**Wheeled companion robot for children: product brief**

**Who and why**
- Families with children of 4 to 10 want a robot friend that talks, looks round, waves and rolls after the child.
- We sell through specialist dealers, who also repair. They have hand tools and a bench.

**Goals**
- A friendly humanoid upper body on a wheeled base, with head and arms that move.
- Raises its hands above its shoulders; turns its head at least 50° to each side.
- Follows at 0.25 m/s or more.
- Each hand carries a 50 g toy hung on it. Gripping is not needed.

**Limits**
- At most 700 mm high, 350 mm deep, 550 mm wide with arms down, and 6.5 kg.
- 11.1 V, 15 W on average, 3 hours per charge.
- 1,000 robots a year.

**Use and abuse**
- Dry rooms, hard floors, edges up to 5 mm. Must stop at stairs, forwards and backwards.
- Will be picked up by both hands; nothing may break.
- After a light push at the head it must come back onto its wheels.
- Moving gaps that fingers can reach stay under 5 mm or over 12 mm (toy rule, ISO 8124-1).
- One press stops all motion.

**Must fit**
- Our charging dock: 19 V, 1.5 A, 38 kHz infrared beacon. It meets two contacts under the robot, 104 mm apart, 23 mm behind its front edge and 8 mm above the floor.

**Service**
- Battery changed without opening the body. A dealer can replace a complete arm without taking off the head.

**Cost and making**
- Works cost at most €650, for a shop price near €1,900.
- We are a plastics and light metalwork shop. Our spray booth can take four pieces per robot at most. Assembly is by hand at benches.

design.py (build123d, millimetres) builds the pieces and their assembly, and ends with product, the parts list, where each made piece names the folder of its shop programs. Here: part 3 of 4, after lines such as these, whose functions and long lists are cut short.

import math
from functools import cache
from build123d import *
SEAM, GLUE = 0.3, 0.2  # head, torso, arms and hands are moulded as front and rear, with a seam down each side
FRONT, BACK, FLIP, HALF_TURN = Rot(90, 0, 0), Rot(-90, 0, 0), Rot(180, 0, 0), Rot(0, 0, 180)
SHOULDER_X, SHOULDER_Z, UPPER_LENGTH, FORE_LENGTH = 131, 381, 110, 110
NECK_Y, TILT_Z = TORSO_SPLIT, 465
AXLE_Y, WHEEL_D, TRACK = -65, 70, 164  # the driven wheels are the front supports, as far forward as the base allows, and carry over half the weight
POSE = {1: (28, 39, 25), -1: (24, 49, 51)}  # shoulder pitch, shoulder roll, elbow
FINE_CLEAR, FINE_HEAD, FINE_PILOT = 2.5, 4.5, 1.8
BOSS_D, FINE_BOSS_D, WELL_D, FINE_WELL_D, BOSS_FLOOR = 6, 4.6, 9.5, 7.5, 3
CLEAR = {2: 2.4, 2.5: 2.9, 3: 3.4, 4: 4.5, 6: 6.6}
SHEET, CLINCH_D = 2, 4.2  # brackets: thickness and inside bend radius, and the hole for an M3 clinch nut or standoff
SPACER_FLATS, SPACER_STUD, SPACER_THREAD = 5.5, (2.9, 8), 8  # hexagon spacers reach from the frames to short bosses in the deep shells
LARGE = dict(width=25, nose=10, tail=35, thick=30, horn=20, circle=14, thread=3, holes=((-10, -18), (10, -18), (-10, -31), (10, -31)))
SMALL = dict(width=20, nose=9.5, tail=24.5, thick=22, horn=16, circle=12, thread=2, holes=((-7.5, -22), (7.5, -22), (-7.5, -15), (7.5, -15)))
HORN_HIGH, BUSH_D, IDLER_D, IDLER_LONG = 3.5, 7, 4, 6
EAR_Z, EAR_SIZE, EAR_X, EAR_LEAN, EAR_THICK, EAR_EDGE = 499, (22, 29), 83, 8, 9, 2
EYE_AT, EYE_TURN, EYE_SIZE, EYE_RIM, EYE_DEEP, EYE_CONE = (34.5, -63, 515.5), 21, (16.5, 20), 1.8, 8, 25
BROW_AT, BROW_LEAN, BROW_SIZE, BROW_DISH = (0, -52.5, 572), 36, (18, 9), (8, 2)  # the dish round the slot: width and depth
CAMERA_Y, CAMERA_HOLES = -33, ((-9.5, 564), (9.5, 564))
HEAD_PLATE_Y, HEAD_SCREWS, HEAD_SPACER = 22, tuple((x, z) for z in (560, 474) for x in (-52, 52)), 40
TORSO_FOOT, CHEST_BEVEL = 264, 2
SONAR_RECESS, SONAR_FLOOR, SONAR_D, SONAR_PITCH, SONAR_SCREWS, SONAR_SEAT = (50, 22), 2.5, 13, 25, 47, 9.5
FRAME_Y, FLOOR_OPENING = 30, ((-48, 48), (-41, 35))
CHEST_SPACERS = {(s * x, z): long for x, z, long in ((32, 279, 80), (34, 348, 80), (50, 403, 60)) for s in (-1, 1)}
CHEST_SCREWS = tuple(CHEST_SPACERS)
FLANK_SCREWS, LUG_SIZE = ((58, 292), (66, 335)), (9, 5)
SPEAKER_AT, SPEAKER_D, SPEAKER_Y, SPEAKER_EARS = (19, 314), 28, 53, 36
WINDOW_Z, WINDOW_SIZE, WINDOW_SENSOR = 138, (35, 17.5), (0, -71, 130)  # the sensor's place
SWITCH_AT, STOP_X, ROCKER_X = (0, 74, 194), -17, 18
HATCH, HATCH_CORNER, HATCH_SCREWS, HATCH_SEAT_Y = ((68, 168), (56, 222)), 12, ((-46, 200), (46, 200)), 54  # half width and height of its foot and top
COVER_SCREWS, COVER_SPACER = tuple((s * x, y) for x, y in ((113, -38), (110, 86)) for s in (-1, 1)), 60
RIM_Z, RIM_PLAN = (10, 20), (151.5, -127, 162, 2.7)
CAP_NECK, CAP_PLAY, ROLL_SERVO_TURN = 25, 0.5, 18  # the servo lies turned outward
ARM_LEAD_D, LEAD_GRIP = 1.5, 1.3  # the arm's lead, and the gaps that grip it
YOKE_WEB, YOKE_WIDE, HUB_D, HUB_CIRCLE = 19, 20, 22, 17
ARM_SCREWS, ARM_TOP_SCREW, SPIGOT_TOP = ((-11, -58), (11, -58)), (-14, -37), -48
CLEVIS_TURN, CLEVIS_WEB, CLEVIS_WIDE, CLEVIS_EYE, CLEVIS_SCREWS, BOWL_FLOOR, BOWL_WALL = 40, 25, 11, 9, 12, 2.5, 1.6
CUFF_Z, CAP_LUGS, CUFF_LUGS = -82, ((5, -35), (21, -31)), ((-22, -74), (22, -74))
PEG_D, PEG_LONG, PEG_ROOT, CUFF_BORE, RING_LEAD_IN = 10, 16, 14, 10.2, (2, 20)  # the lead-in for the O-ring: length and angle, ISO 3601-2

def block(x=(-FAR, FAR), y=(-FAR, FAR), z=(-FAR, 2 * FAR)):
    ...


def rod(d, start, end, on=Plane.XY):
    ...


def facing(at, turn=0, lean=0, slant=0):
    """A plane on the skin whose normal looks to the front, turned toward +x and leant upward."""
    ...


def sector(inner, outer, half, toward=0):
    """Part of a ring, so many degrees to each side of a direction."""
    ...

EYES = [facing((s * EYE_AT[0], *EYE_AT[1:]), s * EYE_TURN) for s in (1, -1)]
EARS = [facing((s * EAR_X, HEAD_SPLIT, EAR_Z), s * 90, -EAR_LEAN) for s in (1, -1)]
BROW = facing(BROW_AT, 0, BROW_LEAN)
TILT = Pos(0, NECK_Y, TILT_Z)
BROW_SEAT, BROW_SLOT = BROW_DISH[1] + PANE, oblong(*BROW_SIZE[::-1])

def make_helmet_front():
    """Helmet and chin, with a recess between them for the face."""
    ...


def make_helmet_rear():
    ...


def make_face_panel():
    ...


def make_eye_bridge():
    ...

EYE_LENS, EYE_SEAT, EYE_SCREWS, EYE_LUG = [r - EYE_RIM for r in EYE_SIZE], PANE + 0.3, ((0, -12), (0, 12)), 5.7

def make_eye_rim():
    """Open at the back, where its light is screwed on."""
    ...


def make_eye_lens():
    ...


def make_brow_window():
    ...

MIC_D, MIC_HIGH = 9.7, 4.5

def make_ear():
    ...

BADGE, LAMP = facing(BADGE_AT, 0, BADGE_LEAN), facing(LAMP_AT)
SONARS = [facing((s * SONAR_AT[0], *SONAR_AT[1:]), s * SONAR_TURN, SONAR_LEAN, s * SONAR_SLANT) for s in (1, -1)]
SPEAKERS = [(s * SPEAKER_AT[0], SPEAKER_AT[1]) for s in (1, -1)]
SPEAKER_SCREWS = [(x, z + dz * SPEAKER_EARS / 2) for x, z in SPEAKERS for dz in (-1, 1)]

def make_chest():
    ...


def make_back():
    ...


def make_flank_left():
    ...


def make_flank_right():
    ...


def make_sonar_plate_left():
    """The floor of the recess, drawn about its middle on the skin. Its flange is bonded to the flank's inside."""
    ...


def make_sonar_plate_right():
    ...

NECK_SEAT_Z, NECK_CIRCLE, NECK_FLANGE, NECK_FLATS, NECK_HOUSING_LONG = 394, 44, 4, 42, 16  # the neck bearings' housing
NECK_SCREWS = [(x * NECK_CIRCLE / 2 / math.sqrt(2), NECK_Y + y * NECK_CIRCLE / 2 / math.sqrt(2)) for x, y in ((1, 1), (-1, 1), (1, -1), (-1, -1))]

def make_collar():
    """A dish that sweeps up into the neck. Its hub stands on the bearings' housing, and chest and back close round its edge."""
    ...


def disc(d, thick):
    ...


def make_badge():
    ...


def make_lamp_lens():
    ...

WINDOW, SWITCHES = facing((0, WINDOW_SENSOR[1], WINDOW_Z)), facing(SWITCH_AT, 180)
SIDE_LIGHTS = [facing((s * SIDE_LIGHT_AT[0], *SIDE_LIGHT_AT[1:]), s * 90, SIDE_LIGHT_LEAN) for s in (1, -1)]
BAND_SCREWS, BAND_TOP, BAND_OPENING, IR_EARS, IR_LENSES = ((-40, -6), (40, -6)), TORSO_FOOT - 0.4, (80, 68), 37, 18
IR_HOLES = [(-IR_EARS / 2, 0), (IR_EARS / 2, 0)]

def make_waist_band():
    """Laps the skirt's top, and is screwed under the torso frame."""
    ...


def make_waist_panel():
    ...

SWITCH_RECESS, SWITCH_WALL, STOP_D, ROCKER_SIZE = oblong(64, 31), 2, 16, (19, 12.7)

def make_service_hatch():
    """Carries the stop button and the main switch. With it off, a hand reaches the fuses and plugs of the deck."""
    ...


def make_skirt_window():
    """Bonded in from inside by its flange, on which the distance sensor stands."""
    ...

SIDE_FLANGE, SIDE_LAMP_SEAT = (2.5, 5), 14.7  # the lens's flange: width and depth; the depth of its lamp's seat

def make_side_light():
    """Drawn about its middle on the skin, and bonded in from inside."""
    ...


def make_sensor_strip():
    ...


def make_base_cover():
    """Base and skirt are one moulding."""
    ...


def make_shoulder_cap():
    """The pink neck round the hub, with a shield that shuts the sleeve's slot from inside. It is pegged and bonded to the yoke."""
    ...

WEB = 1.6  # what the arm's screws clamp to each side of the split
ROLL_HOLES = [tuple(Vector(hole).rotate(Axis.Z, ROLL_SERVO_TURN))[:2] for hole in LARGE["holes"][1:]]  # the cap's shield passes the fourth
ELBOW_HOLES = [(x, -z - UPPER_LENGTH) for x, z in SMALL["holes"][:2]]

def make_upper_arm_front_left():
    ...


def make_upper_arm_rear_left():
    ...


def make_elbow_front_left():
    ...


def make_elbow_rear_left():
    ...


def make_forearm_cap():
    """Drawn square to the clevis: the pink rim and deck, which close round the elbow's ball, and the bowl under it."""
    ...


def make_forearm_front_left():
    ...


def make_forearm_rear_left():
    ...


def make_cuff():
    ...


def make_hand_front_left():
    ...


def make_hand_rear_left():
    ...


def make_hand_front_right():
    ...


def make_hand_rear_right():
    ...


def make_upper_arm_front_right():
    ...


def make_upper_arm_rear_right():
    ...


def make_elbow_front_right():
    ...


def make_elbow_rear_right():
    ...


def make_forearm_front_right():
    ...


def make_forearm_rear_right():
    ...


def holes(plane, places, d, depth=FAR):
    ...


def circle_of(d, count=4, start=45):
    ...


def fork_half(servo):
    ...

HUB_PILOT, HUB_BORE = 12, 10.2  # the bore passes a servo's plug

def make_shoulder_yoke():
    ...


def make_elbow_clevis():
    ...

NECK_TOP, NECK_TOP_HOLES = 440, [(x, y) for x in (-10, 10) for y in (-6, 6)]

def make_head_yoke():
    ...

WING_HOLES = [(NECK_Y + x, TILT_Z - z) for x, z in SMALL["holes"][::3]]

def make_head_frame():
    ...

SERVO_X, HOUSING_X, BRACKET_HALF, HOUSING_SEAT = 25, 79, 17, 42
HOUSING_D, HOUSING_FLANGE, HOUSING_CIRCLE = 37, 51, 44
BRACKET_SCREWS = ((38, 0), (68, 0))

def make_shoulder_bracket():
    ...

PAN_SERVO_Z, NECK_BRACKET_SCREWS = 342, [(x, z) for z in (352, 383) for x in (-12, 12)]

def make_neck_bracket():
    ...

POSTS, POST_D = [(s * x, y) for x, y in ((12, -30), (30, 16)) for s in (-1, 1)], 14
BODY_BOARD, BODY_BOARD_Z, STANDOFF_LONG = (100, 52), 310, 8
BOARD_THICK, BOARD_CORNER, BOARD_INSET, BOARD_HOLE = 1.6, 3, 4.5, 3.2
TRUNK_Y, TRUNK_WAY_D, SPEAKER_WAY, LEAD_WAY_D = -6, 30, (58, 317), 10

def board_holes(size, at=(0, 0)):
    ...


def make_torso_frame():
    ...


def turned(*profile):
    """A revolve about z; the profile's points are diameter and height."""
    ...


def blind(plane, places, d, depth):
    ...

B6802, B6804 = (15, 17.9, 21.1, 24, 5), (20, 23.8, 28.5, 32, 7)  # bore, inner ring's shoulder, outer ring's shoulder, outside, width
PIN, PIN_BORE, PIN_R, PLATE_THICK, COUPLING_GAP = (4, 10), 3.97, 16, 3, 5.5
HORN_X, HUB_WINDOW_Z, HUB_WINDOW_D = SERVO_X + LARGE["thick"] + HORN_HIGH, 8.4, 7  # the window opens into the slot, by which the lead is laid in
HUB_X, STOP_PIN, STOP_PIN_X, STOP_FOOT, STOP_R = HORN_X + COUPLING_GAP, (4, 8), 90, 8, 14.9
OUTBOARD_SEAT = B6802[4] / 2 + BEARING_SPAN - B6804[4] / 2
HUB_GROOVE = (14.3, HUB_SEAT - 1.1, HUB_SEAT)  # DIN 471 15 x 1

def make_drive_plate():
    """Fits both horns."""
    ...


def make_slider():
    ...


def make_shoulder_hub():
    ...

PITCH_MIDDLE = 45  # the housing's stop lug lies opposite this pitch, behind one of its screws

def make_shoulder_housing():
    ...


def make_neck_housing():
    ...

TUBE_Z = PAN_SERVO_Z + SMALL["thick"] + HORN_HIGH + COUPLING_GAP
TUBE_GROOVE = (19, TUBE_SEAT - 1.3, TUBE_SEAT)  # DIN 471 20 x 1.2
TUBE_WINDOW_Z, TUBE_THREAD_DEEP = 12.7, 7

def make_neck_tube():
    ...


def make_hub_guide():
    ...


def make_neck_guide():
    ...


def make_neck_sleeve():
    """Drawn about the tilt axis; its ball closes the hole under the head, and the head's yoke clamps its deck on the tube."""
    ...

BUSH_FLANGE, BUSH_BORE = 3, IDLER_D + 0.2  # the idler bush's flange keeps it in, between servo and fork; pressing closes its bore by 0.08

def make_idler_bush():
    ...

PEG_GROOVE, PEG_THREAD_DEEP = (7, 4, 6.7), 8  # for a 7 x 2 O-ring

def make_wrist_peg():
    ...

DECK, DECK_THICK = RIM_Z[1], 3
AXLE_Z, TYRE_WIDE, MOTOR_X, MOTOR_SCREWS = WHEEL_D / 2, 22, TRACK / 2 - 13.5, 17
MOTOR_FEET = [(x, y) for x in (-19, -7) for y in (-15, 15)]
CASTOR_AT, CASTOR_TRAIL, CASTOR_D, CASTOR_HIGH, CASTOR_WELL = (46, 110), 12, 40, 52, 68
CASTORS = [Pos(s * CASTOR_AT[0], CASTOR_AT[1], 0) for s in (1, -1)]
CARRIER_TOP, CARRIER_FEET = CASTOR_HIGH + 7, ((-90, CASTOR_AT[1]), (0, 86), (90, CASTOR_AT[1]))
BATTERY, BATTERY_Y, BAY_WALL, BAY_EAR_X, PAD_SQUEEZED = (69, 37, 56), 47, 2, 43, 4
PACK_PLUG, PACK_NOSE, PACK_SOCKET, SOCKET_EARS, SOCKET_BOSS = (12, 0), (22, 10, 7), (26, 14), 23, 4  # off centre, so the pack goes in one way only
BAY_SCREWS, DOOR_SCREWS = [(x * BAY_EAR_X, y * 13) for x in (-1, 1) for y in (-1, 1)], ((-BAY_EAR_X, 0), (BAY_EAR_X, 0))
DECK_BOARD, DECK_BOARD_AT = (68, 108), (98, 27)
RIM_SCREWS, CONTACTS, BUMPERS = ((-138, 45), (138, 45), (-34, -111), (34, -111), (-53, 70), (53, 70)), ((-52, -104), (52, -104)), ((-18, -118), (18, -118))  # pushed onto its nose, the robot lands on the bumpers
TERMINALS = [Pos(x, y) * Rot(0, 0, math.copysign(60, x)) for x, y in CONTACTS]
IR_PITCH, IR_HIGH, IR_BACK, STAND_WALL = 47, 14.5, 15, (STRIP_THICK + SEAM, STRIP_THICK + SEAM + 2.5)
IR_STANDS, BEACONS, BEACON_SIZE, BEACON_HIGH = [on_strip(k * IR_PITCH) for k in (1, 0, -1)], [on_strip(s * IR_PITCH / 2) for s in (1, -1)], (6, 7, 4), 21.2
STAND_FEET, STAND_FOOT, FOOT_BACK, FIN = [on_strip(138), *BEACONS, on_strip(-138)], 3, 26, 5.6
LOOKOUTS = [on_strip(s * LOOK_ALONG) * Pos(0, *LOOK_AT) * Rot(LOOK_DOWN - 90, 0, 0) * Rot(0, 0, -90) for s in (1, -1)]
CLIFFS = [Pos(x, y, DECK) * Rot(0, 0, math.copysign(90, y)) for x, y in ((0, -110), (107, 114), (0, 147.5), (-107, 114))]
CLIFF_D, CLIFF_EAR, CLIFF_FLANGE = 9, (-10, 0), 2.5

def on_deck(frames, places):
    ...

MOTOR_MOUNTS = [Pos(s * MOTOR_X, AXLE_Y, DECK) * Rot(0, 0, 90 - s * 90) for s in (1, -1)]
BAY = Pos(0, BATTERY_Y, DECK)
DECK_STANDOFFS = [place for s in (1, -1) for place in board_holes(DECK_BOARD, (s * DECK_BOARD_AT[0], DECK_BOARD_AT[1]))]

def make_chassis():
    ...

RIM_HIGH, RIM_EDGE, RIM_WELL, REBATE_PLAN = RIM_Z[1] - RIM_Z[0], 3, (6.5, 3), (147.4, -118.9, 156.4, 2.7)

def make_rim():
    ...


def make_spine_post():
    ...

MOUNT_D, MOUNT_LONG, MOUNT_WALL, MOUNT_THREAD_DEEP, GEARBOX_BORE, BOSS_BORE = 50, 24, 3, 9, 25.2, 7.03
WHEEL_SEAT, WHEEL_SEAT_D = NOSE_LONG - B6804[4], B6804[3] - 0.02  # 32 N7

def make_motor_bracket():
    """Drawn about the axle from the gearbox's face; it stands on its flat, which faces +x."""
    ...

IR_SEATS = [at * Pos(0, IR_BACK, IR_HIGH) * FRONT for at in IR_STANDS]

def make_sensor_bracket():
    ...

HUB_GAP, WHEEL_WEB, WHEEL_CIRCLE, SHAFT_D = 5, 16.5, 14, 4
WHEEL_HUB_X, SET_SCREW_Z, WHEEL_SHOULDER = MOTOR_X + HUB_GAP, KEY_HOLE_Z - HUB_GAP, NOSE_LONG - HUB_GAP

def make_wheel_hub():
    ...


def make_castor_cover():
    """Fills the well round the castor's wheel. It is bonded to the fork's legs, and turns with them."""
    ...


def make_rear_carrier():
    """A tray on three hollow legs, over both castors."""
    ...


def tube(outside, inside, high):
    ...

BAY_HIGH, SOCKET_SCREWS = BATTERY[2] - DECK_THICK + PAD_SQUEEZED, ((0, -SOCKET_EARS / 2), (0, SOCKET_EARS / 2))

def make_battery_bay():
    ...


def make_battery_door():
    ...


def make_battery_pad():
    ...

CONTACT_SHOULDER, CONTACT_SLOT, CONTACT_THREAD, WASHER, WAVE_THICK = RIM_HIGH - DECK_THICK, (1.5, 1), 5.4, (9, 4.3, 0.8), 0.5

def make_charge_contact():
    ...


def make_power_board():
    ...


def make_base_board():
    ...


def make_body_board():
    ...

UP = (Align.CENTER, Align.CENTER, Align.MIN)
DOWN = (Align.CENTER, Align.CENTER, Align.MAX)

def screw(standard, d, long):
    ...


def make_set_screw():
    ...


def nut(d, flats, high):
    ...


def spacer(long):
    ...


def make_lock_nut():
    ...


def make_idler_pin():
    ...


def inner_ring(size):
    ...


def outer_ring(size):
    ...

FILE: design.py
def circlip(groove_d, outside, lug, thick):
    """DIN 471, with its plier lugs."""
    with BuildPart() as p:
        with BuildSketch():
            Circle(outside / 2)
            add(sector(groove_d / 2 + 0.5, groove_d / 2 + lug, 28))
            Circle(groove_d / 2, mode=Mode.SUBTRACT)
            Rectangle(outside, 2, align=(Align.MIN, Align.CENTER), mode=Mode.SUBTRACT)
            with PolarLocations(groove_d / 2 + lug / 2, 2, -17, 68):
                Circle(0.85, mode=Mode.SUBTRACT)
        extrude(amount=thick)
    return p.part


def cable_bush(d, bore):  # its slit and barbs are left off
    with BuildPart() as p:
        turned((bore, -2.6), (d - 0.4, -2.6), (d, -2.3), (d, 0), (d + 1.5, 0), (d + 1.5, 0.8), (bore, 0.8))
    return p.part


TIE_EYE = 6.5  # the tie is drawn as a ring, before it is pulled tight on its leads


def make_tie_mount():
    with BuildPart() as p:
        Box(12, 12, 3, align=UP)
        add(Pos(0, 1.25, TIE_EYE) * Rot(90, 0, 0) * tube(8, 6, 2.5))
    return p.part


def make_clinch_nut():
    with BuildPart() as p:
        turned((3, -0.9), (CLINCH_D, -0.9), (CLINCH_D, 0), (6.3, 0), (6.3, 1.5), (3, 1.5))
    return p.part


RING_THICK, RING_LONG = 0.8, 17


def make_ring_terminal():
    with BuildPart() as p:
        with BuildSketch():
            Circle(4)
            Rectangle(4, 10, align=(Align.CENTER, Align.MIN))
            Circle(2.15, mode=Mode.SUBTRACT)
        extrude(amount=RING_THICK)
        add(rod(4.4, 9, RING_LONG, Plane((0, 0, 2.2), z_dir=(0, 1, 0))))
    return p.part


def dowel(size):
    with BuildPart() as p:
        add(disc(*size))
        chamfer(p.edges().filter_by(GeomType.CIRCLE), 0.4)
    return p.part


def make_bumper():
    with BuildPart() as p:
        turned((0, -3), (8.4, -3), (10, 0), (0, 0))
    return p.part


GRIP_D, GRIP_LONG, GRIP_X = 10.5, 6, 103


def make_lead_grip():  # squeezed into the hub's mouth, it holds the lead in the middle; its slit is left off
    return tube(GRIP_D, ARM_LEAD_D, GRIP_LONG)


def make_o_ring():
    with BuildPart() as p:
        Torus(PEG_GROOVE[0] / 2 + 1, 1)
    return p.part


def servo_case(s):
    """The shaft is z, with the origin on it at half the case's thickness; both bus sockets are in the tail."""
    with BuildPart() as p:
        with BuildSketch():
            with Locations((0, (s["nose"] - s["tail"]) / 2)):
                RectangleRounded(s["width"], s["nose"] + s["tail"], 2)
        extrude(amount=s["thick"] / 2, both=True)
        top, bottom = Plane.XY.offset(s["thick"] / 2), Plane.XY.offset(-s["thick"] / 2)
        holes(top, [(0, 0)], 6.1, 4)
        holes(bottom, [(0, 0)], 3, 5)
        for face in (top, bottom):
            holes(face, s["holes"], 2, 5)
        with Locations((0, -s["tail"], -3), (0, -s["tail"], 3)):
            Box(9, 8, 4, mode=Mode.SUBTRACT)
    return p.part


def servo_horn(s):
    top = s["thick"] / 2
    with BuildPart() as p:
        turned((0, top - 4), (6, top - 4), (6, top + 0.2), (s["horn"], top + 0.2), (s["horn"], top + HORN_HIGH), (0, top + HORN_HIGH))
        holes(Plane.XY, circle_of(s["circle"]), s["thread"])
    return p.part


MOTOR_LONG = 64


def make_gearmotor():
    with BuildPart() as p:
        turned((0, -MOTOR_LONG), (22, -MOTOR_LONG), (22, -53), (24.4, -53), (24.4, -22), (25, -22), (25, 0), (7, 0), (7, 2.5), (SHAFT_D + 0.1, 2.5), (SHAFT_D + 0.1, -6), (0, -6))
        blind(Plane.XY, [(0, -MOTOR_SCREWS / 2), (0, MOTOR_SCREWS / 2)], 3, 6)
        with Locations((-12, 0, 5 - MOTOR_LONG)):  # six-pin socket of motor and encoder
            Box(6, 14, 6)
    return p.part


def make_motor_shaft():
    with BuildPart() as p:
        add(rod(SHAFT_D, -6, 12))
        add(block(y=(1.5, 5), z=(4, 13)), mode=Mode.SUBTRACT)
    return p.part


def make_wheel():
    low, high = (TRACK / 2 + d * TYRE_WIDE / 2 - WHEEL_HUB_X for d in (-1, 1))
    with BuildPart() as p:
        turned((7.1, WHEEL_WEB), (52, WHEEL_WEB), (52, low), (58, low), (58, high), (7.1, high))
        holes(Plane.XY, circle_of(WHEEL_CIRCLE, 3, 30), CLEAR[3])
        holes(Plane.XY, circle_of(38, 6, 0), 10)
    return p.part


def make_tyre():
    with BuildPart() as p:
        add(Pos(0, 0, (TRACK - TYRE_WIDE) / 2 - WHEEL_HUB_X) * tube(WHEEL_D, 58, TYRE_WIDE))
        fillet(p.edges().filter_by(GeomType.CIRCLE).group_by(SortBy.RADIUS)[-1], 4)
    return p.part


SWIVEL_Z = CASTOR_HIGH - 6


def make_castor_stem():
    with BuildPart() as p:
        turned((0, SWIVEL_Z - 3), (12, SWIVEL_Z - 3), (12, SWIVEL_Z - 2), (8, SWIVEL_Z - 2), (8, SWIVEL_Z + 2), (24, SWIVEL_Z + 2), (24, CASTOR_HIGH), (6, CASTOR_HIGH), (6, CASTOR_HIGH + 15), (0, CASTOR_HIGH + 15))
    return p.part


CASTOR_AXLE = Plane((0, CASTOR_TRAIL, CASTOR_D / 2), z_dir=(1, 0, 0))


def make_castor_fork():
    axle = CASTOR_D / 2
    with BuildPart() as p:
        turned((8.1, SWIVEL_Z - 1.9), (24, SWIVEL_Z - 1.9), (24, SWIVEL_Z + 1.9), (8.1, SWIVEL_Z + 1.9))
        for x in (-9.7, 7.7):
            with BuildSketch(Plane.YZ.offset(x)):
                Polygon((-6, SWIVEL_Z), (CASTOR_TRAIL - 5, axle - 4), (CASTOR_TRAIL + 5, axle - 4), (CASTOR_TRAIL + 5, axle + 5), (6, SWIVEL_Z), align=None)
            extrude(amount=2)
        add(rod(4, -9.7, 9.7, CASTOR_AXLE))
    return p.part


def make_castor_wheel():
    with BuildPart() as p:
        add(rod(CASTOR_D, -7.5, 7.5, CASTOR_AXLE))
        fillet(p.edges().filter_by(GeomType.CIRCLE), 3)
        add(rod(4.1, -8, 8, CASTOR_AXLE), mode=Mode.SUBTRACT)
    return p.part


def make_battery():  # its pull tab, folded flat under it, is left off
    with BuildPart() as p:
        with BuildSketch():
            RectangleRounded(*BATTERY[:2], 3)
        extrude(amount=BATTERY[2])
        with Locations((*PACK_PLUG, BATTERY[2])):
            Box(*PACK_NOSE, align=UP)
        chamfer(p.edges().group_by(Axis.Z)[-1], 1)
    return p.part


def make_battery_socket():
    # It hangs from its ears; the three blades inside it are left off
    deep = SOCKET_BOSS + BAY_WALL + PAD_SQUEEZED
    with BuildPart() as p:
        with Locations((0, 0, 0.5 - deep)):
            Box(*PACK_SOCKET, deep + 7.5, align=UP)
        with BuildSketch():
            SlotCenterToCenter(SOCKET_EARS, 6, rotation=90)
        extrude(amount=1.5)
        with Locations((0, 0, -deep)):
            Box(PACK_NOSE[0] + 0.2, PACK_NOSE[1] + 0.2, PACK_NOSE[2], align=UP, mode=Mode.SUBTRACT)
        holes(Plane.XY, SOCKET_SCREWS, FINE_CLEAR)
    return p.part


def make_cliff_sensor():
    """Looks along -z, with its socket on its back."""
    with BuildPart() as p:
        with BuildSketch():
            Circle(CLIFF_D / 2 + 1.5)
            SlotCenterPoint((CLIFF_EAR[0] / 2, 0), CLIFF_EAR, 7)
        extrude(amount=CLIFF_FLANGE)
        add(rod(CLIFF_D, RIM_Z[0] + 1 - DECK, 0))
        Box(6, 8, CLIFF_FLANGE + 4.5, align=UP)
        holes(Plane.XY, [CLIFF_EAR], 3.2)
    return p.part


def make_beacon_receiver():
    with BuildPart() as p:
        Box(*BEACON_SIZE, align=DOWN)
        Cylinder(2, 1.5, align=UP)
    return p.part


def make_ir_sensor():
    """Looks along z; its ears bear on z = 0."""
    with BuildPart() as p:
        with BuildSketch():
            SlotCenterToCenter(IR_EARS, 7.5)
        extrude(amount=-1.5)
        with BuildSketch(Plane.XY.offset(-1.5)):
            RectangleRounded(28, 13, 1.5)
        extrude(amount=9.5)
        with GridLocations(IR_LENSES, 1, 2, 1):
            Cylinder(4, 9.5, align=UP)
        with Locations((0, 8, -1.5)):
            Box(10, 5, 1.4, align=UP)
        holes(Plane.XY, IR_HOLES, 3.2)
    return p.part


def make_sonar():
    with BuildPart() as p:
        with BuildSketch():
            RectangleRounded(16, SONAR_SCREWS + 6, 3)
        extrude(amount=-1.6)
        with GridLocations(1, SONAR_PITCH, 1, 2):
            Cylinder(SONAR_D / 2 - 0.2, SONAR_SEAT - 3.5, align=UP)
        with Locations((-4, 0)):
            Cylinder(1.8, SONAR_SEAT - 3.5, align=UP)
        Box(10, 6, 6, align=DOWN)
        holes(Plane.XY, [(0, -SONAR_SCREWS / 2), (0, SONAR_SCREWS / 2)], FINE_CLEAR)
    return p.part

def make_camera():
    with BuildPart() as p:
        with BuildSketch():
            with Locations((0, -5)):
                RectangleRounded(25, 22, 2)
        extrude(amount=1.2)
        Box(9, 9, 5, align=UP)
        Cylinder(3.5, 11, align=UP)
        with Locations((0, -1)):
            Box(16, 6, 4, align=DOWN)
        holes(Plane.XY, [(x, z - BROW_AT[2]) for x, z in CAMERA_HOLES], FINE_CLEAR)
    return p.part


def make_eye_light():
    with BuildPart() as p:
        with BuildSketch():
            Ellipse(*[r - 5 for r in EYE_SIZE])
        extrude(amount=-1.2)
        with PolarLocations(5.5, 6):
            Box(3.5, 3.5, 1.4, align=UP)
        Box(18, 5, 6, align=DOWN)  # sockets in and out
        holes(Plane.XY, EYE_SCREWS, FINE_CLEAR)
    return p.part


def make_speaker():
    with BuildPart() as p:
        with BuildSketch():
            Circle(SPEAKER_D / 2)
            SlotCenterToCenter(SPEAKER_EARS, 6, rotation=90)
        extrude(amount=1.5)
        turned((0, 1.5), (SPEAKER_D - 3, 1.5), (16, 6), (16, 11), (0, 11))
        holes(Plane.XY, [(0, -SPEAKER_EARS / 2), (0, SPEAKER_EARS / 2)], FINE_CLEAR)
    return p.part


def make_led():
    with BuildPart() as p:
        turned((0, 0), (5.8, 0), (5.8, 1), (5, 1), (5, 6.1), (3.6, 7.9), (0.6, 8.6), (0, 8.6))
        Box(3, 0.5, 4, align=DOWN)
    return p.part


def make_stop_button():
    with BuildPart() as p:
        turned((0, -26), (14, -26), (14, -12), (STOP_D, -12), (STOP_D, 0), (20, 0), (20, 3), (12, 3), (12, 8), (24, 8), (24, 12), (18, 15), (8, 16), (0, 16))
    return p.part


def make_rocker():
    with BuildPart() as p:
        Box(*ROCKER_SIZE, 11, align=DOWN)
        Box(7.8, 4.8, 17.1, align=DOWN)
        Box(21, 15, 2, align=UP)
        with BuildSketch(Plane.XZ):
            Polygon((-8.3, 2), (8.3, 2), (8.3, 5.1), (-8.3, 3), align=None)
            Polygon((-9, -7), (9, -7), (10.1, -SWITCH_WALL), (-10.1, -SWITCH_WALL), align=None)  # spring barbs
        extrude(amount=5, both=True)
    return p.part


# ---------------------------------------------------------------- Places
SIDES = {1: "left", -1: "right"}
OUTWARD = {s: Rot(0, s * 90, 0) for s in SIDES}
HANDED = {1: Pos(), -1: HALF_TURN}
PITCH_AXIS = {s: Pos(0, 0, SHOULDER_Z) * OUTWARD[s] for s in SIDES}
HUB = {s: Pos(0, 0, SHOULDER_Z) * Rot(-POSE[s][0], 0, 0) * OUTWARD[s] * HANDED[s] for s in SIDES}
HOUSING = {s: Pos(0, 0, SHOULDER_Z) * Rot(-PITCH_MIDDLE, 0, 0) * OUTWARD[s] * HANDED[s] for s in SIDES}
SHOULDER = {s: Pos(s * SHOULDER_X, 0, SHOULDER_Z) * Rot(-POSE[s][0], 0, 0) for s in SIDES}
YOKE = {s: SHOULDER[s] * OUTWARD[s] for s in SIDES}
UPPER = {s: SHOULDER[s] * Rot(0, -s * POSE[s][1], 0) for s in SIDES}
ROLL_SERVO = {s: UPPER[s] * Rot(0, -s * ROLL_SERVO_TURN, 0) for s in SIDES}
ELBOW = {s: UPPER[s] * Pos(0, 0, -UPPER_LENGTH) for s in SIDES}
FORE = {s: ELBOW[s] * Rot(0, s * POSE[s][2], 0) for s in SIDES}
CLEVIS = {s: FORE[s] * Rot(0, -s * CLEVIS_TURN, 0) for s in SIDES}
WRIST = {s: FORE[s] * Pos(0, 0, -FORE_LENGTH) for s in SIDES}
AXLE = {s: Pos(0, AXLE_Y, AXLE_Z) * OUTWARD[s] * Rot(0, 0, 90 - s * 90) for s in SIDES}
WHEEL = {s: AXLE[s] * Pos(0, 0, WHEEL_HUB_X) * Rot(0, 0, 90) for s in SIDES}
HEAD_YOKE = TILT * Rot(0, 0, 90)
PITCH_SERVO_X = SERVO_X + LARGE["thick"] / 2
PAN_SERVO = Pos(0, NECK_Y, PAN_SERVO_Z + SMALL["thick"] / 2)
COUPLINGS = [*[HUB[s] * Pos(0, 0, HORN_X) * Rot(0, 0, 90) for s in SIDES], PAN_SERVO * Pos(0, 0, fork_half(SMALL)) * Rot(0, 0, 90)]  # each on its horn's face
TILT_SERVO = HEAD_YOKE * FRONT * HALF_TURN
CAMERA = Pos(0, CAMERA_Y, BROW_AT[2]) * FRONT
BODY_BOARD_AT = Pos(0, FRAME_Y + SHEET - STANDOFF_LONG, BODY_BOARD_Z) * FRONT
POWER_BOARD_AT, BASE_BOARD_AT = (Pos(s * DECK_BOARD_AT[0], DECK_BOARD_AT[1], DECK - DECK_THICK + STANDOFF_LONG) for s in SIDES)
SKIRT_SENSOR = Location(facing(WINDOW_SENSOR))
RECEIVERS = [at * Pos(0, STAND_WALL[1] - GLUE, BEACON_HIGH) * FRONT for at in BEACONS]
SOCKET_AT = BAY * Pos(*PACK_PLUG, BAY_HIGH + BAY_WALL + SOCKET_BOSS)
INNER_TIE = {s: Pos(s * 50, 0, DECK) * Rot(0, 0, -s * 90) for s in SIDES}  # a tie to each side of each wheel keeps the base's leads off its tyre
OUTER_TIE = {s: Pos(s * 122, -52, DECK) for s in SIDES}
TIES = [*[Pos(s * 56, FRAME_Y, 352) * FRONT * Rot(0, 0, 90) for s in SIDES], Pos(SHEET - SERVO_X, -29.5, SHOULDER_Z) * OUTWARD[1] * Rot(0, 0, 90), *INNER_TIE.values(), *OUTER_TIE.values()]
STOP_AT, ROCKER_AT = (Location(SWITCHES) * Pos(x, 0) for x in (STOP_X, ROCKER_X))
SPACERS = [*[(HEAD_SPACER, facing((x, HEAD_PLATE_Y, z))) for x, z in HEAD_SCREWS], *[(COVER_SPACER, Plane((x, y, DECK))) for x, y in COVER_SCREWS],
           *[(long, facing((x, FRAME_Y, z))) for (x, z), long in CHEST_SPACERS.items()]]
SIDE_LAMPS = [plane.offset(-SIDE_LAMP_SEAT - 1) for plane in SIDE_LIGHTS]


def spacers(long):
    shape = spacer(long)
    return [Location(plane) * shape for which, plane in SPACERS if which == long]


def on(frame, places, z=0, turn=Pos()):
    return [Location(frame) * Pos(*place, z) * turn for place in places]


def behind(frame, places, y):
    return [frame * Pos(x, y, z) * BACK for x, z in places]


def both(part, kind, body, places):
    """One set of screws on each side."""
    return {f"{name} {part}": (kind, body and f"{name} {body}", places(s)) for s, name in SIDES.items()}


# Screws by set: which screw, the body that carries it (None: the base), and where each head bears.
# Screws for metal threads come with a nylon patch, which is not drawn
M2X5, M2X6, M25, M3X5, M3X6, M3X8, M3X10, M4X8, M4X10, TAP6, FINE9, TAP9, TAP16 = (
    "Screw M2x5", "Cap screw M2x6", "Screw M2.5x8", "Screw M3x5", "Screw M3x6", "Screw M3x8", "Screw M3x10", "Screw M4x8", "Screw M4x10",
    "Tapping screw 2.2x6.5", "Tapping screw 2.2x9.5", "Tapping screw 2.9x9.5", "Tapping screw 2.9x16")
SCREW_SIZES = {M2X5: ("ISO7045", 2, 5), M2X6: ("ISO4762", 2, 6), M25: ("ISO7380", 2.5, 8), M3X5: ("ISO7380", 3, 5), M3X6: ("ISO7380", 3, 6), M3X8: ("ISO7380", 3, 8), M3X10: ("ISO7380", 3, 10),
               M4X8: ("ISO7380", 4, 8), M4X10: ("ISO7380", 4, 10), TAP6: ("TAPPING", 2.2, 6.5), FINE9: ("TAPPING", 2.2, 9.5), TAP9: ("TAPPING", 2.9, 9.5), TAP16: ("TAPPING", 2.9, 16)}
UNDER_DECK, WELL_Z = DECK - DECK_THICK, RIM_Z[0] + RIM_WELL[1]
SETS = {
    "rim": (M3X8, None, on(Pos(), RIM_SCREWS, WELL_Z, FLIP)),
    **both("motor", M3X6, None, lambda s: on(AXLE[s], [(0, -MOTOR_SCREWS / 2), (0, MOTOR_SCREWS / 2)], MOTOR_X + MOUNT_WALL)),
    **both("wheel", M3X8, "wheel", lambda s: on(WHEEL[s], circle_of(WHEEL_CIRCLE, 3, 30), WHEEL_WEB + 3)),
    **both("motor feet", M4X10, None, lambda s: on(MOTOR_MOUNTS[s < 0], MOTOR_FEET, -DECK_THICK, FLIP)),
    "rear carrier": (M3X6, None, on(Pos(), CARRIER_FEET, DECK + BOSS_FLOOR)),
    "lookouts": (TAP9, None, [at * Pos(*CLIFF_EAR, CLIFF_FLANGE) for at in LOOKOUTS]),
    "cliff sensors": (M3X5, None, on(Pos(), on_deck(CLIFFS, [CLIFF_EAR]), DECK + CLIFF_FLANGE)),
    "strip sensors": (TAP9, None, [at for sensor in IR_SEATS for at in on(sensor, IR_HOLES, -1.5, FLIP)]),
    "sensor bracket": (M3X6, None, on(Pos(), on_deck(STAND_FEET, [(0, FOOT_BACK)]), DECK + STAND_FOOT)),
    "socket": (TAP6, None, on(SOCKET_AT, SOCKET_SCREWS, 1.5)),
    "bay": (M3X6, None, on(BAY, BAY_SCREWS, 3)),
    "door": (M3X6, None, on(BAY, DOOR_SCREWS, -DECK_THICK - 3, FLIP)),
    "deck boards": (M3X6, None, on(Pos(), DECK_STANDOFFS, UNDER_DECK + STANDOFF_LONG + BOARD_THICK)),
    "post feet": (M4X10, None, on(Pos(), POSTS, UNDER_DECK, FLIP)),
    "skirt sensor": (TAP9, None, on(SKIRT_SENSOR, IR_HOLES, -1.5, FLIP)),
    "cover": (M3X8, None, on(Pos(), COVER_SCREWS, UNDER_DECK, FLIP)),
    "hatch": (FINE9, None, behind(Pos(), HATCH_SCREWS, HATCH_SEAT_Y + BOSS_FLOOR)),
    "post heads": (M4X10, None, on(Pos(), POSTS, TORSO_FOOT + SHEET)),
    "waist": (TAP9, None, on(Pos(), BAND_SCREWS, TORSO_FOOT + SHEET)),
    "body board": (M3X6, None, on(BODY_BOARD_AT, board_holes(BODY_BOARD), BOARD_THICK)),
    **both("pitch horn", M3X6, "shoulder", lambda s: on(COUPLINGS[s < 0], circle_of(LARGE["circle"]), PLATE_THICK)),
    **both("pitch servo", M2X5, None, lambda s: on(PITCH_AXIS[s], LARGE["holes"], SERVO_X - SHEET, FLIP)),
    **both("housing", M3X8, None, lambda s: on(PITCH_AXIS[s], circle_of(HOUSING_CIRCLE), HOUSING_X + NECK_FLANGE)),
    **both("bracket", M3X6, None, lambda s: behind(Pos(), [(s * x, SHOULDER_Z) for x, _ in BRACKET_SCREWS], FRAME_Y + SHEET)),
    "neck housing": (M3X8, None, on(Pos(), NECK_SCREWS, NECK_SEAT_Z + NECK_FLANGE)),
    "pan servo": (M2X5, None, on(PAN_SERVO, SMALL["holes"], -SMALL["thick"] / 2 - SHEET, FLIP)),
    "pan horn": (M2X6, "neck", on(COUPLINGS[2], circle_of(SMALL["circle"], start=0), PLATE_THICK)),
    "neck bracket": (M3X6, None, behind(Pos(), NECK_BRACKET_SCREWS, FRAME_Y + SHEET)),
    **both("sonar", TAP6, None, lambda s: on(SONARS[s < 0], [(0, -SONAR_SCREWS / 2), (0, SONAR_SCREWS / 2)], -SONAR_SEAT - 1.6, FLIP)),
    **both("flank", FINE9, None, lambda s: behind(Pos(), [(s * x, z) for x, z in FLANK_SCREWS], FRAME_Y + SHEET)),
    "speakers": (TAP6, None, [Pos(x, SPEAKER_Y - 1.5, z) * FRONT for x, z in SPEAKER_SCREWS]),
    "torso": (M3X10, None, behind(Pos(), CHEST_SCREWS, FRAME_Y + SHEET + BOSS_FLOOR)),
    "head yoke": (M3X10, "neck", on(HEAD_YOKE, NECK_TOP_HOLES, NECK_TOP + SHEET - TILT_Z)),
    "tilt servo": (M2X5, "head", [Pos(s * (SMALL["thick"] / 2 + SHEET), y, z) * OUTWARD[s] for s in SIDES for y, z in WING_HOLES]),
    "tilt horn": (M2X5, "neck", on(TILT_SERVO, circle_of(SMALL["circle"]), fork_half(SMALL) + SHEET)),
    "camera": (TAP6, "head", behind(Pos(), CAMERA_HOLES, CAMERA_Y)),
    **{f"{name} eye": (TAP6, "head", on(EYES[s < 0], EYE_SCREWS, -EYE_DEEP - 1.2, FLIP)) for s, name in SIDES.items()},
    "head": (M3X10, "head", behind(Pos(), HEAD_SCREWS, HEAD_PLATE_Y + SHEET + BOSS_FLOOR)),
    **both("yoke", M25, "shoulder", lambda s: on(YOKE[s], circle_of(HUB_CIRCLE), -YOKE_WEB)),
    **both("roll horn", M3X5, "shoulder", lambda s: on(SHOULDER[s] * FRONT, circle_of(LARGE["circle"]), fork_half(LARGE) + SHEET)),
    **both("roll servo", M2X6, "upper arm", lambda s: behind(UPPER[s], [(s * x, z) for x, z in ROLL_HOLES], LARGE["thick"] / 2 + 2)),
    **both("elbow horn", M2X5, "forearm", lambda s: on(CLEVIS[s] * FRONT, circle_of(SMALL["circle"]), fork_half(SMALL) + SHEET)),
    **both("elbow servo", M2X6, "upper arm", lambda s: behind(UPPER[s], ELBOW_HOLES, SMALL["thick"] / 2 + 2)),
    **both("upper arm", TAP16, "upper arm", lambda s: behind(UPPER[s], ARM_SCREWS, WEB + BOSS_FLOOR)),
    **both("arm top", TAP9, "upper arm", lambda s: behind(UPPER[s], [(s * ARM_TOP_SCREW[0], ARM_TOP_SCREW[1])], BOSS_FLOOR)),
    **both("clevis", M3X6, "forearm", lambda s: on(CLEVIS[s], [(0, -CLEVIS_SCREWS / 2), (0, CLEVIS_SCREWS / 2)], -CLEVIS_WEB - SHEET - BOWL_FLOOR, FLIP)),
    **both("forearm", TAP16, "forearm", lambda s: behind(FORE[s], [(s * x, z) for x, z in CAP_LUGS + CUFF_LUGS], WEB + BOSS_FLOOR)),
    **both("wrist", M4X8, "hand", lambda s: on(WRIST[s], [(0, 0)], PEG_LONG + 1)),
}
# The sets that end in clinch nuts: the sheet that carries the nuts, and what lies between it and the heads
CLINCHED = {"neck housing": ("Neck bracket-1", NECK_FLANGE), "neck bracket": ("Neck bracket-1", SHEET),
            **{f"{side} {part}": (f"{sheet}-{k}", clamped) for k, side in enumerate(SIDES.values(), 1) for part, sheet, clamped in (
                ("housing", "Shoulder bracket", NECK_FLANGE), ("bracket", "Shoulder bracket", SHEET), ("clevis", "Elbow clevis", BOWL_FLOOR))}}
NUTS = [(name, at * Pos(0, 0, -clamped - SHEET) * FLIP) for name, (_, clamped) in CLINCHED.items() for at in SETS[name][2]]


def screws(kind):
    shape = screw(*SCREW_SIZES[kind])
    return [at * shape for which, _, places in SETS.values() if which == kind for at in places]


def copies_of(name):
    """The names of one set's screws."""
    kind, before = SETS[name][0], list(SETS.values())[:list(SETS).index(name)]
    first = sum(len(places) for which, _, places in before if which == kind)
    return [f"{kind}-{first + k + 1}" for k in range(len(SETS[name][2]))]


if __name__ == "__main__":
    large_case, large_horn, small_case, small_horn = servo_case(LARGE), servo_horn(LARGE), servo_case(SMALL), servo_horn(SMALL)
    forks = [(YOKE[s], LARGE) for s in SIDES] + [(CLEVIS[s], SMALL) for s in SIDES] + [(HEAD_YOKE, SMALL)]
    eye_rim, eye_lens, eye_light, ear, sensor, standoff = make_eye_rim(), make_eye_lens(), make_eye_light(), make_ear(), make_ir_sensor(), tube(CLINCH_D, 3, STANDOFF_LONG)

    def copies(shape, places):
        return [Location(at) * shape for at in places]

    def pair(shape, frames, then=Pos()):
        return copies(shape, [frames[s] * then for s in SIDES])

    assembly = Compound(children=[
        Pos(0, 0, UNDER_DECK) * make_chassis(),  # Chassis-1
        Pos(0, 0, RIM_Z[0]) * make_rim(),  # Rim-1
        *copies(make_bumper(), on(Pos(), BUMPERS, RIM_Z[0])),  # Bumper
        Pos() * make_base_cover(),  # Base cover-1
        Pos() * make_sensor_strip(),  # Sensor strip-1
        *copies(make_side_light(), SIDE_LIGHTS),  # Side light
        Pos() * make_service_hatch(),  # Service hatch-1
        Pos() * make_skirt_window(),  # Skirt window-1
        Pos() * make_waist_band(),  # Waist band-1
        Pos() * make_waist_panel(),  # Waist panel-1
        STOP_AT * make_stop_button(),  # Stop button-1
        STOP_AT * Pos(0, 0, -SWITCH_WALL - 3) * nut(STOP_D, 19, 3),  # Panel nut-1
        ROCKER_AT * make_rocker(),  # Main switch-1
        *copies(make_charge_contact(), on(Pos(), CONTACTS, RIM_Z[0])),  # Charge contact
        *copies(make_ring_terminal(), [at * Pos(0, 0, UNDER_DECK) for at in TERMINALS]),  # Ring terminal
        *copies(tube(*WASHER), on(Pos(), CONTACTS, UNDER_DECK + RING_THICK)),  # Washer M4
        *copies(tube(*WASHER[:2], WAVE_THICK), on(Pos(), CONTACTS, UNDER_DECK + RING_THICK + WASHER[2])),  # Wave washer M4
        *copies(nut(4, 7, 3.2), on(Pos(), CONTACTS, UNDER_DECK + RING_THICK + WASHER[2] + WAVE_THICK)),  # Nut M4
        *pair(make_motor_bracket(), AXLE, Pos(0, 0, MOTOR_X)),  # Motor bracket
        *pair(outer_ring(B6804), AXLE, Pos(0, 0, MOTOR_X + WHEEL_SEAT)),  # Wheel bearing outer
        *pair(inner_ring(B6804), AXLE, Pos(0, 0, MOTOR_X + WHEEL_SEAT)),  # Wheel bearing inner
        *pair(make_gearmotor(), AXLE, Pos(0, 0, MOTOR_X)),  # Gearmotor
        *pair(make_motor_shaft(), WHEEL, Pos(0, 0, MOTOR_X - WHEEL_HUB_X)),  # Gearmotor shaft
        *pair(make_wheel_hub(), WHEEL),  # Wheel hub
        *pair(make_set_screw(), WHEEL, Pos(0, 5.5, SET_SCREW_Z) * BACK),  # Set screw
        *pair(make_wheel(), WHEEL),  # Wheel
        *pair(make_tyre(), WHEEL),  # Tyre
        Pos() * make_rear_carrier(),  # Rear carrier-1
        *copies(make_castor_stem(), CASTORS),  # Castor stem
        *copies(make_castor_fork(), CASTORS),  # Castor fork
        *copies(make_castor_wheel(), CASTORS),  # Castor wheel
        *copies(make_castor_cover(), [at * Pos(0, 0, RIM_Z[0]) for at in CASTORS]),  # Castor cover
        *copies(make_lock_nut(), [at * Pos(0, 0, CARRIER_TOP) for at in CASTORS]),  # Lock nut M6
        Pos() * make_sensor_bracket(),  # Sensor bracket-1
        *copies(sensor, [*IR_SEATS, SKIRT_SENSOR]),  # IR sensor
        *copies(make_beacon_receiver(), RECEIVERS),  # Beacon receiver
        *copies(make_cliff_sensor(), LOOKOUTS + CLIFFS),  # Cliff sensor
        SOCKET_AT * make_battery_socket(),  # Battery socket-1
        BAY * make_battery_bay(),  # Battery bay-1
        BAY * Pos(0, 0, BAY_HIGH - PAD_SQUEEZED - 2) * make_battery_pad(),  # Battery pad-1
        BAY * Pos(0, 0, -DECK_THICK) * make_battery(),  # Battery-1
        BAY * Pos(0, 0, -DECK_THICK - 3) * make_battery_door(),  # Battery door-1
        *copies(standoff, on(Pos(), DECK_STANDOFFS, UNDER_DECK) + on(BODY_BOARD_AT, board_holes(BODY_BOARD), -STANDOFF_LONG)),  # Standoff
        POWER_BOARD_AT * make_power_board(),  # Power board-1
        BASE_BOARD_AT * make_base_board(),  # Base board-1
        BODY_BOARD_AT * make_body_board(),  # Body board-1
        *copies(make_spine_post(), on(Pos(), POSTS, DECK)),  # Spine post
        Pos() * make_torso_frame(),  # Torso frame-1
        *copies(make_shoulder_bracket(), [Pos(0, 0, SHOULDER_Z) * Rot(0, 90 - s * 90, 0) for s in SIDES]),  # Shoulder bracket
        *pair(large_case, PITCH_AXIS, Pos(0, 0, PITCH_SERVO_X)),  # Large servo
        *pair(large_case, ROLL_SERVO, FRONT),  # Large servo
        *pair(large_horn, HUB, Pos(0, 0, PITCH_SERVO_X)),  # Large horn
        *pair(large_horn, SHOULDER, FRONT),  # Large horn
        *pair(small_case, ELBOW, FRONT * HALF_TURN),  # Small servo
        *copies(small_case, [PAN_SERVO, TILT_SERVO]),  # Small servo
        *pair(small_horn, CLEVIS, FRONT),  # Small horn
        *copies(small_horn, [PAN_SERVO * Rot(0, 0, 45), TILT_SERVO]),  # Small horn
        *copies(make_drive_plate(), COUPLINGS),  # Drive plate
        *copies(dowel(PIN), [at * Pos(x, 0) for at in COUPLINGS for x in (-PIN_R, PIN_R)]),  # Drive pin
        *copies(make_slider(), [at * Pos(0, 0, COUPLING_GAP) for at in COUPLINGS]),  # Slider
        *pair(make_shoulder_hub(), HUB, Pos(0, 0, HUB_X)),  # Shoulder hub
        *pair(dowel(STOP_PIN), HUB, Pos(HUB_BORE / 2, 0, STOP_PIN_X) * OUTWARD[1]),  # Stop pin
        *pair(circlip(HUB_GROOVE[0], 18.7, 3.6, 1), HUB, Pos(0, 0, HOUSING_X - 1) * HALF_TURN),  # Circlip 15
        *pair(make_shoulder_housing(), HOUSING, Pos(0, 0, HOUSING_X)),  # Shoulder housing
        *pair(outer_ring(B6802), PITCH_AXIS, Pos(0, 0, HOUSING_X)),  # Shoulder bearing outer
        *pair(inner_ring(B6802), PITCH_AXIS, Pos(0, 0, HOUSING_X)),  # Shoulder bearing inner
        *pair(outer_ring(B6804), PITCH_AXIS, Pos(0, 0, HOUSING_X + OUTBOARD_SEAT)),  # Outboard bearing outer
        *pair(inner_ring(B6804), PITCH_AXIS, Pos(0, 0, HOUSING_X + OUTBOARD_SEAT)),  # Outboard bearing inner
        *pair(make_hub_guide(), HUB, Pos(0, 0, HUB_X + HUB_WINDOW_Z)),  # Hub guide
        *pair(make_lead_grip(), HUB, Pos(0, 0, GRIP_X)),  # Lead grip
        Pos() * make_neck_bracket(),  # Neck bracket-1
        Pos(0, NECK_Y, NECK_SEAT_Z) * make_neck_housing(),  # Neck housing-1
        *copies(outer_ring(B6804), [Pos(0, NECK_Y, NECK_SEAT_Z + k * B6804[4]) for k in (0, 1)]),  # Neck bearing outer
        *copies(inner_ring(B6804), [Pos(0, NECK_Y, NECK_SEAT_Z + k * B6804[4]) for k in (0, 1)]),  # Neck bearing inner
        Pos(0, NECK_Y, TUBE_Z) * make_neck_tube(),  # Neck tube-1
        Pos(0, NECK_Y, NECK_SEAT_Z - 1.2) * circlip(TUBE_GROOVE[0], 24.2, 4, 1.2),  # Circlip 20-1
        Pos(0, NECK_Y, TUBE_Z + TUBE_WINDOW_Z) * Rot(0, 0, -90) * make_neck_guide(),  # Neck guide-1
        Pos(SPEAKER_WAY[0], FRAME_Y, SPEAKER_WAY[1]) * FRONT * cable_bush(LEAD_WAY_D, 8.6),  # Cable bush-1
        Pos(0, TRUNK_Y, TORSO_FOOT + SHEET) * cable_bush(TRUNK_WAY_D, 26),  # Trunk bush-1
        *copies(make_tie_mount(), TIES),  # Tie mount
        Pos() * make_flank_left(),  # Flank left-1
        Pos() * make_flank_right(),  # Flank right-1
        Location(SONARS[0]) * make_sonar_plate_left(),  # Sonar plate left-1
        Location(SONARS[1]) * make_sonar_plate_right(),  # Sonar plate right-1
        *copies(make_sonar(), [Location(plane.offset(-SONAR_SEAT)) * HANDED[s] for s, plane in zip(SIDES, SONARS)]),  # Sonar
        Pos() * make_chest(),  # Chest-1
        Pos() * make_back(),  # Back-1
        Location(BADGE.offset(-2.5)) * make_badge(),  # Badge-1
        Location(LAMP.offset(-2.5)) * make_lamp_lens(),  # Lamp lens-1
        *copies(make_led(), [LAMP.offset(-12), *SIDE_LAMPS]),  # Lamp
        *copies(make_speaker(), [Pos(x, SPEAKER_Y, z) * FRONT for x, z in SPEAKERS]),  # Speaker
        Pos() * make_collar(),  # Collar-1
        TILT * make_neck_sleeve(),  # Neck sleeve-1
        HEAD_YOKE * make_head_yoke(),  # Head yoke-1
        Pos() * make_head_frame(),  # Head frame-1
        Pos() * make_helmet_front(),  # Helmet front-1
        Pos() * make_helmet_rear(),  # Helmet rear-1
        Pos() * make_face_panel(),  # Face panel-1
        Pos() * make_eye_bridge(),  # Eye bridge-1
        *copies(eye_rim, EYES),  # Eye rim
        *copies(eye_light, [plane.offset(-EYE_DEEP) for plane in EYES]),  # Eye light
        *copies(eye_lens, [plane.offset(-EYE_SEAT) for plane in EYES]),  # Eye lens
        *copies(ear, EARS),  # Ear
        *copies(disc(MIC_D, MIC_HIGH), [plane.offset(-EAR_THICK) for plane in EARS]),  # Microphone
        Location(BROW.offset(-BROW_SEAT)) * make_brow_window(),  # Brow window-1
        CAMERA * make_camera(),  # Camera-1
        *pair(make_shoulder_yoke(), YOKE),  # Shoulder yoke
        *copies(make_shoulder_cap(), [SHOULDER[s] * HANDED[s] for s in SIDES]),  # Shoulder cap
        *copies(make_idler_bush(), [at * BACK * Pos(0, 0, fork_half(servo) - BUSH_FLANGE) for at, servo in forks]),  # Idler bush
        *copies(make_idler_pin(), [at * BACK * Pos(0, 0, servo["thick"] / 2) for at, servo in forks]),  # Idler pin
        UPPER[1] * make_upper_arm_front_left(),  # Upper arm front left-1
        UPPER[1] * make_upper_arm_rear_left(),  # Upper arm rear left-1
        UPPER[-1] * make_upper_arm_front_right(),  # Upper arm front right-1
        UPPER[-1] * make_upper_arm_rear_right(),  # Upper arm rear right-1
        UPPER[1] * make_elbow_front_left(),  # Elbow front left-1
        UPPER[1] * make_elbow_rear_left(),  # Elbow rear left-1
        UPPER[-1] * make_elbow_front_right(),  # Elbow front right-1
        UPPER[-1] * make_elbow_rear_right(),  # Elbow rear right-1
        *pair(make_elbow_clevis(), CLEVIS),  # Elbow clevis

        *copies(make_forearm_cap(), [CLEVIS[s] * HANDED[s] for s in SIDES]),  # Forearm cap
        FORE[1] * make_forearm_front_left(),  # Forearm front left-1
        FORE[1] * make_forearm_rear_left(),  # Forearm rear left-1
        FORE[-1] * make_forearm_front_right(),  # Forearm front right-1
        FORE[-1] * make_forearm_rear_right(),  # Forearm rear right-1
        *copies(make_cuff(), [FORE[s] * HANDED[s] for s in SIDES]),  # Cuff
        WRIST[1] * make_hand_front_left(),  # Hand front left-1
        WRIST[1] * make_hand_rear_left(),  # Hand rear left-1
        WRIST[-1] * make_hand_front_right(),  # Hand front right-1
        WRIST[-1] * make_hand_rear_right(),  # Hand rear right-1
        *pair(make_wrist_peg(), WRIST),  # Wrist peg
        *pair(make_o_ring(), WRIST, Pos(0, 0, sum(PEG_GROOVE[1:]) / 2)),  # Wrist O-ring
        *pair(tube(12, 4.3, 1), WRIST, Pos(0, 0, PEG_LONG)),  # Wrist washer
        *copies(make_clinch_nut(), [at for _, at in NUTS]),  # Clinch nut
        *spacers(40),  # Spacer 40
        *spacers(60),  # Spacer 60
        *spacers(80),  # Spacer 80
        *screws(M2X5),  # Screw M2x5
        *screws(M2X6),  # Cap screw M2x6
        *screws(M25),  # Screw M2.5x8
        *screws(M3X5),  # Screw M3x5
        *screws(M3X6),  # Screw M3x6
        *screws(M3X8),  # Screw M3x8
        *screws(M3X10),  # Screw M3x10
        *screws(M4X8),  # Screw M4x8
        *screws(M4X10),  # Screw M4x10
        *screws(TAP6),  # Tapping screw 2.2x6.5
        *screws(FINE9),  # Tapping screw 2.2x9.5
        *screws(TAP9),  # Tapping screw 2.9x9.5
        *screws(TAP16),  # Tapping screw 2.9x16
    ])

    def made(material, finish, *names, **more):
        return {n: {"folder": n.lower().replace(" ", "_"), "material": material, "finish": finish, **more} for n in names}

    def bought(name, finish, grams, *names, **more):
        return {n: {"bought": name, "finish": finish, "grams": g, **more} for n, g in zip(names, grams)}

    def tapped(d, places, z, depth):
        return [{"male": False, "d": d, "pitch": {2: 0.4, 3: 0.5, 16: 1}[d], "from": [x, y, z], "to": [x, y, z + depth]} for x, y in places]

    def servo_unit(size, s, name, grams):
        top = s["thick"] / 2
        return {f"{size} servo": {"bought": name, "finish": "black plastic", "grams": grams - 3, "threads": tapped(2, s["holes"], top, -5) + tapped(2, s["holes"], -top, 5) + tapped(3, [(0, 0)], -top, 5)},
                f"{size} horn": {"bought": name, "finish": "aluminium", "grams": 3, "threads": tapped(s["thread"], circle_of(s["circle"]), top + HORN_HIGH, 0.2 - HORN_HIGH)}}

    PINK, WHITE, AMBER, DARK = "#d9959c plastic", "#f1f2ee plastic", "#b88a3c plastic", "#101010 plastic"
    GEARMOTOR, CASTOR = "DC gear motor 25 mm 12 V 75:1, 100 rpm, 0.45 N m rated, 1.5 N m and 2.2 A at stall, Hall encoder", "swivel castor, 40 mm nylon wheel, M6 stem"
    pieces = {
        **made("ABS", PINK, "Helmet front", "Helmet rear", "Neck sleeve", "Collar", "Waist band", "Shoulder cap", "Forearm cap", "Cuff",
               *[f"{part} {side}" for part in ("Flank", "Sonar plate", "Elbow front", "Elbow rear") for side in SIDES.values()]),
        **made("ABS", "#c47d86 plastic", "Waist panel"), **made("ABS", "#dba48c plastic", "Ear"),
        **made("ABS", WHITE, "Face panel", "Chest", "Back", "Base cover", "Service hatch",
               *[f"{link} {half} {side}" for link in ("Upper arm", "Forearm", "Hand") for half in ("front", "rear") for side in SIDES.values()]),
        **made("ABS", "#1c1412 plastic", "Eye rim", "Eye bridge"),
        **made("ABS", "light grey plastic", "Rear carrier", "Battery bay", "Sensor bracket"), **made("PA12", "light grey plastic", "Hub guide", "Neck guide"),
        **made("ABS", "#c8386a paint", "Rim"), **made("ABS", "white plastic", "Battery door", "Castor cover"),
        **made("acrylic", AMBER, "Eye lens"), **made("PC", AMBER, "Side light"), **made("acrylic", "#f0b83c plastic", "Lamp lens"), **made("acrylic", "#5a2412 plastic", "Brow window"),
        **made("acrylic", "#b9a09a plastic", "Badge"), **made("acrylic", DARK, "Sensor strip"), **made("PC", DARK, "Skirt window"),
        **made("aluminium 5052-H32", "aluminium", "Chassis", "Torso frame", "Head frame", "Head yoke"), **made("structural steel S355", "#d9959c paint", "Elbow clevis"),
        **made("structural steel S355", "zinc steel", "Shoulder bracket", "Shoulder yoke", "Neck bracket", "Drive plate"),
        **made("aluminium 6061-T6", "aluminium", "Spine post", "Motor bracket", "Wheel hub", "Shoulder hub", "Shoulder housing", "Neck housing", "Neck tube", "Wrist peg"),
        **made("acetal (POM)", "white plastic", "Idler bush", "Slider"),
        **made("brass C360", "nickel", "Charge contact"), **made("foam", "dark grey foam", "Battery pad"),
        **made("FR4", "green", "Power board", "Base board", "Body board"),
        **servo_unit("Large", LARGE, "serial bus servo 12 V, 345:1, 1.0 N m rated, 2.9 N m and 2.7 A at stall, 2.0 N m slip clutch, magnetic encoder on the output", 58),
        **servo_unit("Small", SMALL, "serial bus servo 12 V, 288:1, 0.35 N m rated, 1.0 N m and 0.9 A at stall, 0.7 N m slip clutch, magnetic encoder on the output", 23),
        **bought(GEARMOTOR, "steel", [102], "Gearmotor", threads=tapped(3, [(0, -MOTOR_SCREWS / 2), (0, MOTOR_SCREWS / 2)], 0, -6)), **bought(GEARMOTOR, "steel", [2], "Gearmotor shaft"),
        **bought("wheel 70 x 22, rubber tyre on ABS", "light grey plastic", [19], "Wheel", material="ABS"), **bought("wheel 70 x 22, rubber tyre on ABS", "black rubber", [30], "Tyre", material="rubber"),
        **bought(CASTOR, "zinc steel", [19], "Castor stem", threads=[{"male": True, "d": 6, "pitch": 1, "from": [0, 0, CASTOR_HIGH], "to": [0, 0, CASTOR_HIGH + 15]}]),
        **bought(CASTOR, "zinc steel", [25], "Castor fork"), **bought(CASTOR, "white plastic", [20], "Castor wheel", material="PA6"),
        **bought("lithium-ion battery pack 3S2P 11.1 V 5 Ah, with 25 A protection board, thermistor, blade plug and pull tab", "blue plastic", [310], "Battery"),
        **bought("battery blade socket, 3 poles, 30 A", "black plastic", [7], "Battery socket"),
        **bought("infrared time-of-flight cliff sensor 5 to 100 mm, 5 V 20 mA", "black plastic", [1.5], "Cliff sensor"), **bought("infrared receiver 38 kHz, 5 V 1 mA", "black plastic", [0.5], "Beacon receiver"),
        **bought("insulated ring terminal M4", "red plastic", [0.7], "Ring terminal", material="copper"),
        **bought("infrared distance sensor 4 to 30 cm, 5 V 30 mA", "black plastic", [4], "IR sensor"),
        **bought("ultrasonic ranger 40 kHz 5 V 15 mA", "black plastic", [8], "Sonar"),
        **bought("USB camera module 5 V 0.2 A with two microphone inputs", "black plastic", [5], "Camera"),
        **bought("LED board 5 V 0.15 A, six addressable RGB LEDs", "white plastic", [3], "Eye light"),
        **bought("electret microphone 9.7 x 4.5", "aluminium", [1], "Microphone"),
        **bought("speaker 28 mm 4 ohm 3 W", "black plastic", [14], "Speaker"),
        **bought("latching stop button 16 mm, 1 NC, 3 A", "red plastic", [16], "Stop button", threads=[{"male": True, "d": STOP_D, "pitch": 1, "from": [0, 0, 0], "to": [0, 0, -12]}]),
        **bought("panel nut M16x1", "steel", [2], "Panel nut", threads=tapped(STOP_D, [(0, 0)], 0, 3)),
        **bought("low-head shoulder screw 4 x 6, M3", "steel", [1.4], "Idler pin", threads=[{"male": True, "d": 3, "pitch": 0.5, "from": [0, 0, 0], "to": [0, 0, -4]}]),
        **bought("circlip DIN 471 15 x 1", "blackened steel", [0.7], "Circlip 15", material="spring steel"),
        **bought("circlip DIN 471 20 x 1.2", "blackened steel", [1.3], "Circlip 20", material="spring steel"),
        **bought("slit nylon cable bush for a 10 mm hole", "black plastic", [0.2], "Cable bush", material="PA6"), **bought("nylon cable bush for a 30 mm hole", "black plastic", [1], "Trunk bush", material="PA6"),
        **bought("self-adhesive tie mount 12 x 12, with its cable tie", "black plastic", [0.6], "Tie mount", material="PA6"),
        **bought("slit rubber cable gland insert 10.5 x 6", "black rubber", [0.6], "Lead grip", material="rubber"),
        **{f"Spacer {long}": {"bought": f"hexagon spacer 5.5 x {long}, M3 female, 2.9 x 8 thread-forming stud for plastics", "finish": "aluminium", "material": "aluminium 7075-T6", "grams": round(0.073 * long, 1),
                              "threads": [*tapped(3, [(0, 0)], 0, SPACER_THREAD), {"male": True, "d": SPACER_STUD[0], "pitch": -1.1, "from": [0, 0, long], "to": [0, 0, long + SPACER_STUD[1]]}]} for long in (40, 60, 80)},
        **bought("large washer ISO 7093 M4", "steel", [0.8], "Wrist washer"),
        "Main switch": {"bought": "SWITCH rocker"}, "Lamp": {"bought": "LED 5", "finish": "#f0b83c plastic"}, "Wrist O-ring": {"bought": "ORING 7x2"},
        "Standoff": {"bought": "STANDOFF M3x8"}, "Clinch nut": {"bought": "CLINCH M3"}, "Stop pin": {"bought": "ISO2338 4x8"}, "Drive pin": {"bought": "ISO2338 4x10"},
        "Set screw": {"bought": "ISO4026 M3x4"}, "Nut M4": {"bought": "ISO4032 M4"}, "Lock nut M6": {"bought": "ISO7040 M6"},
        "Washer M4": {"bought": "ISO7089 M4"}, "Wave washer M4": {"bought": "DIN137 M4"}, "Bumper": {"bought": "FOOT 10x3"},
        **{f"{joint} bearing {ring_name}": {"bought": f"BEARING {size}"} for joint, size in (("Shoulder", 6802), ("Outboard", 6804), ("Neck", 6804), ("Wheel", 6804)) for ring_name in ("inner", "outer")},
        **{kind: {"bought": f"{standard} {'' if standard == 'TAPPING' else 'M'}{d}x{long}"} for kind, (standard, d, long) in SCREW_SIZES.items()},
    }
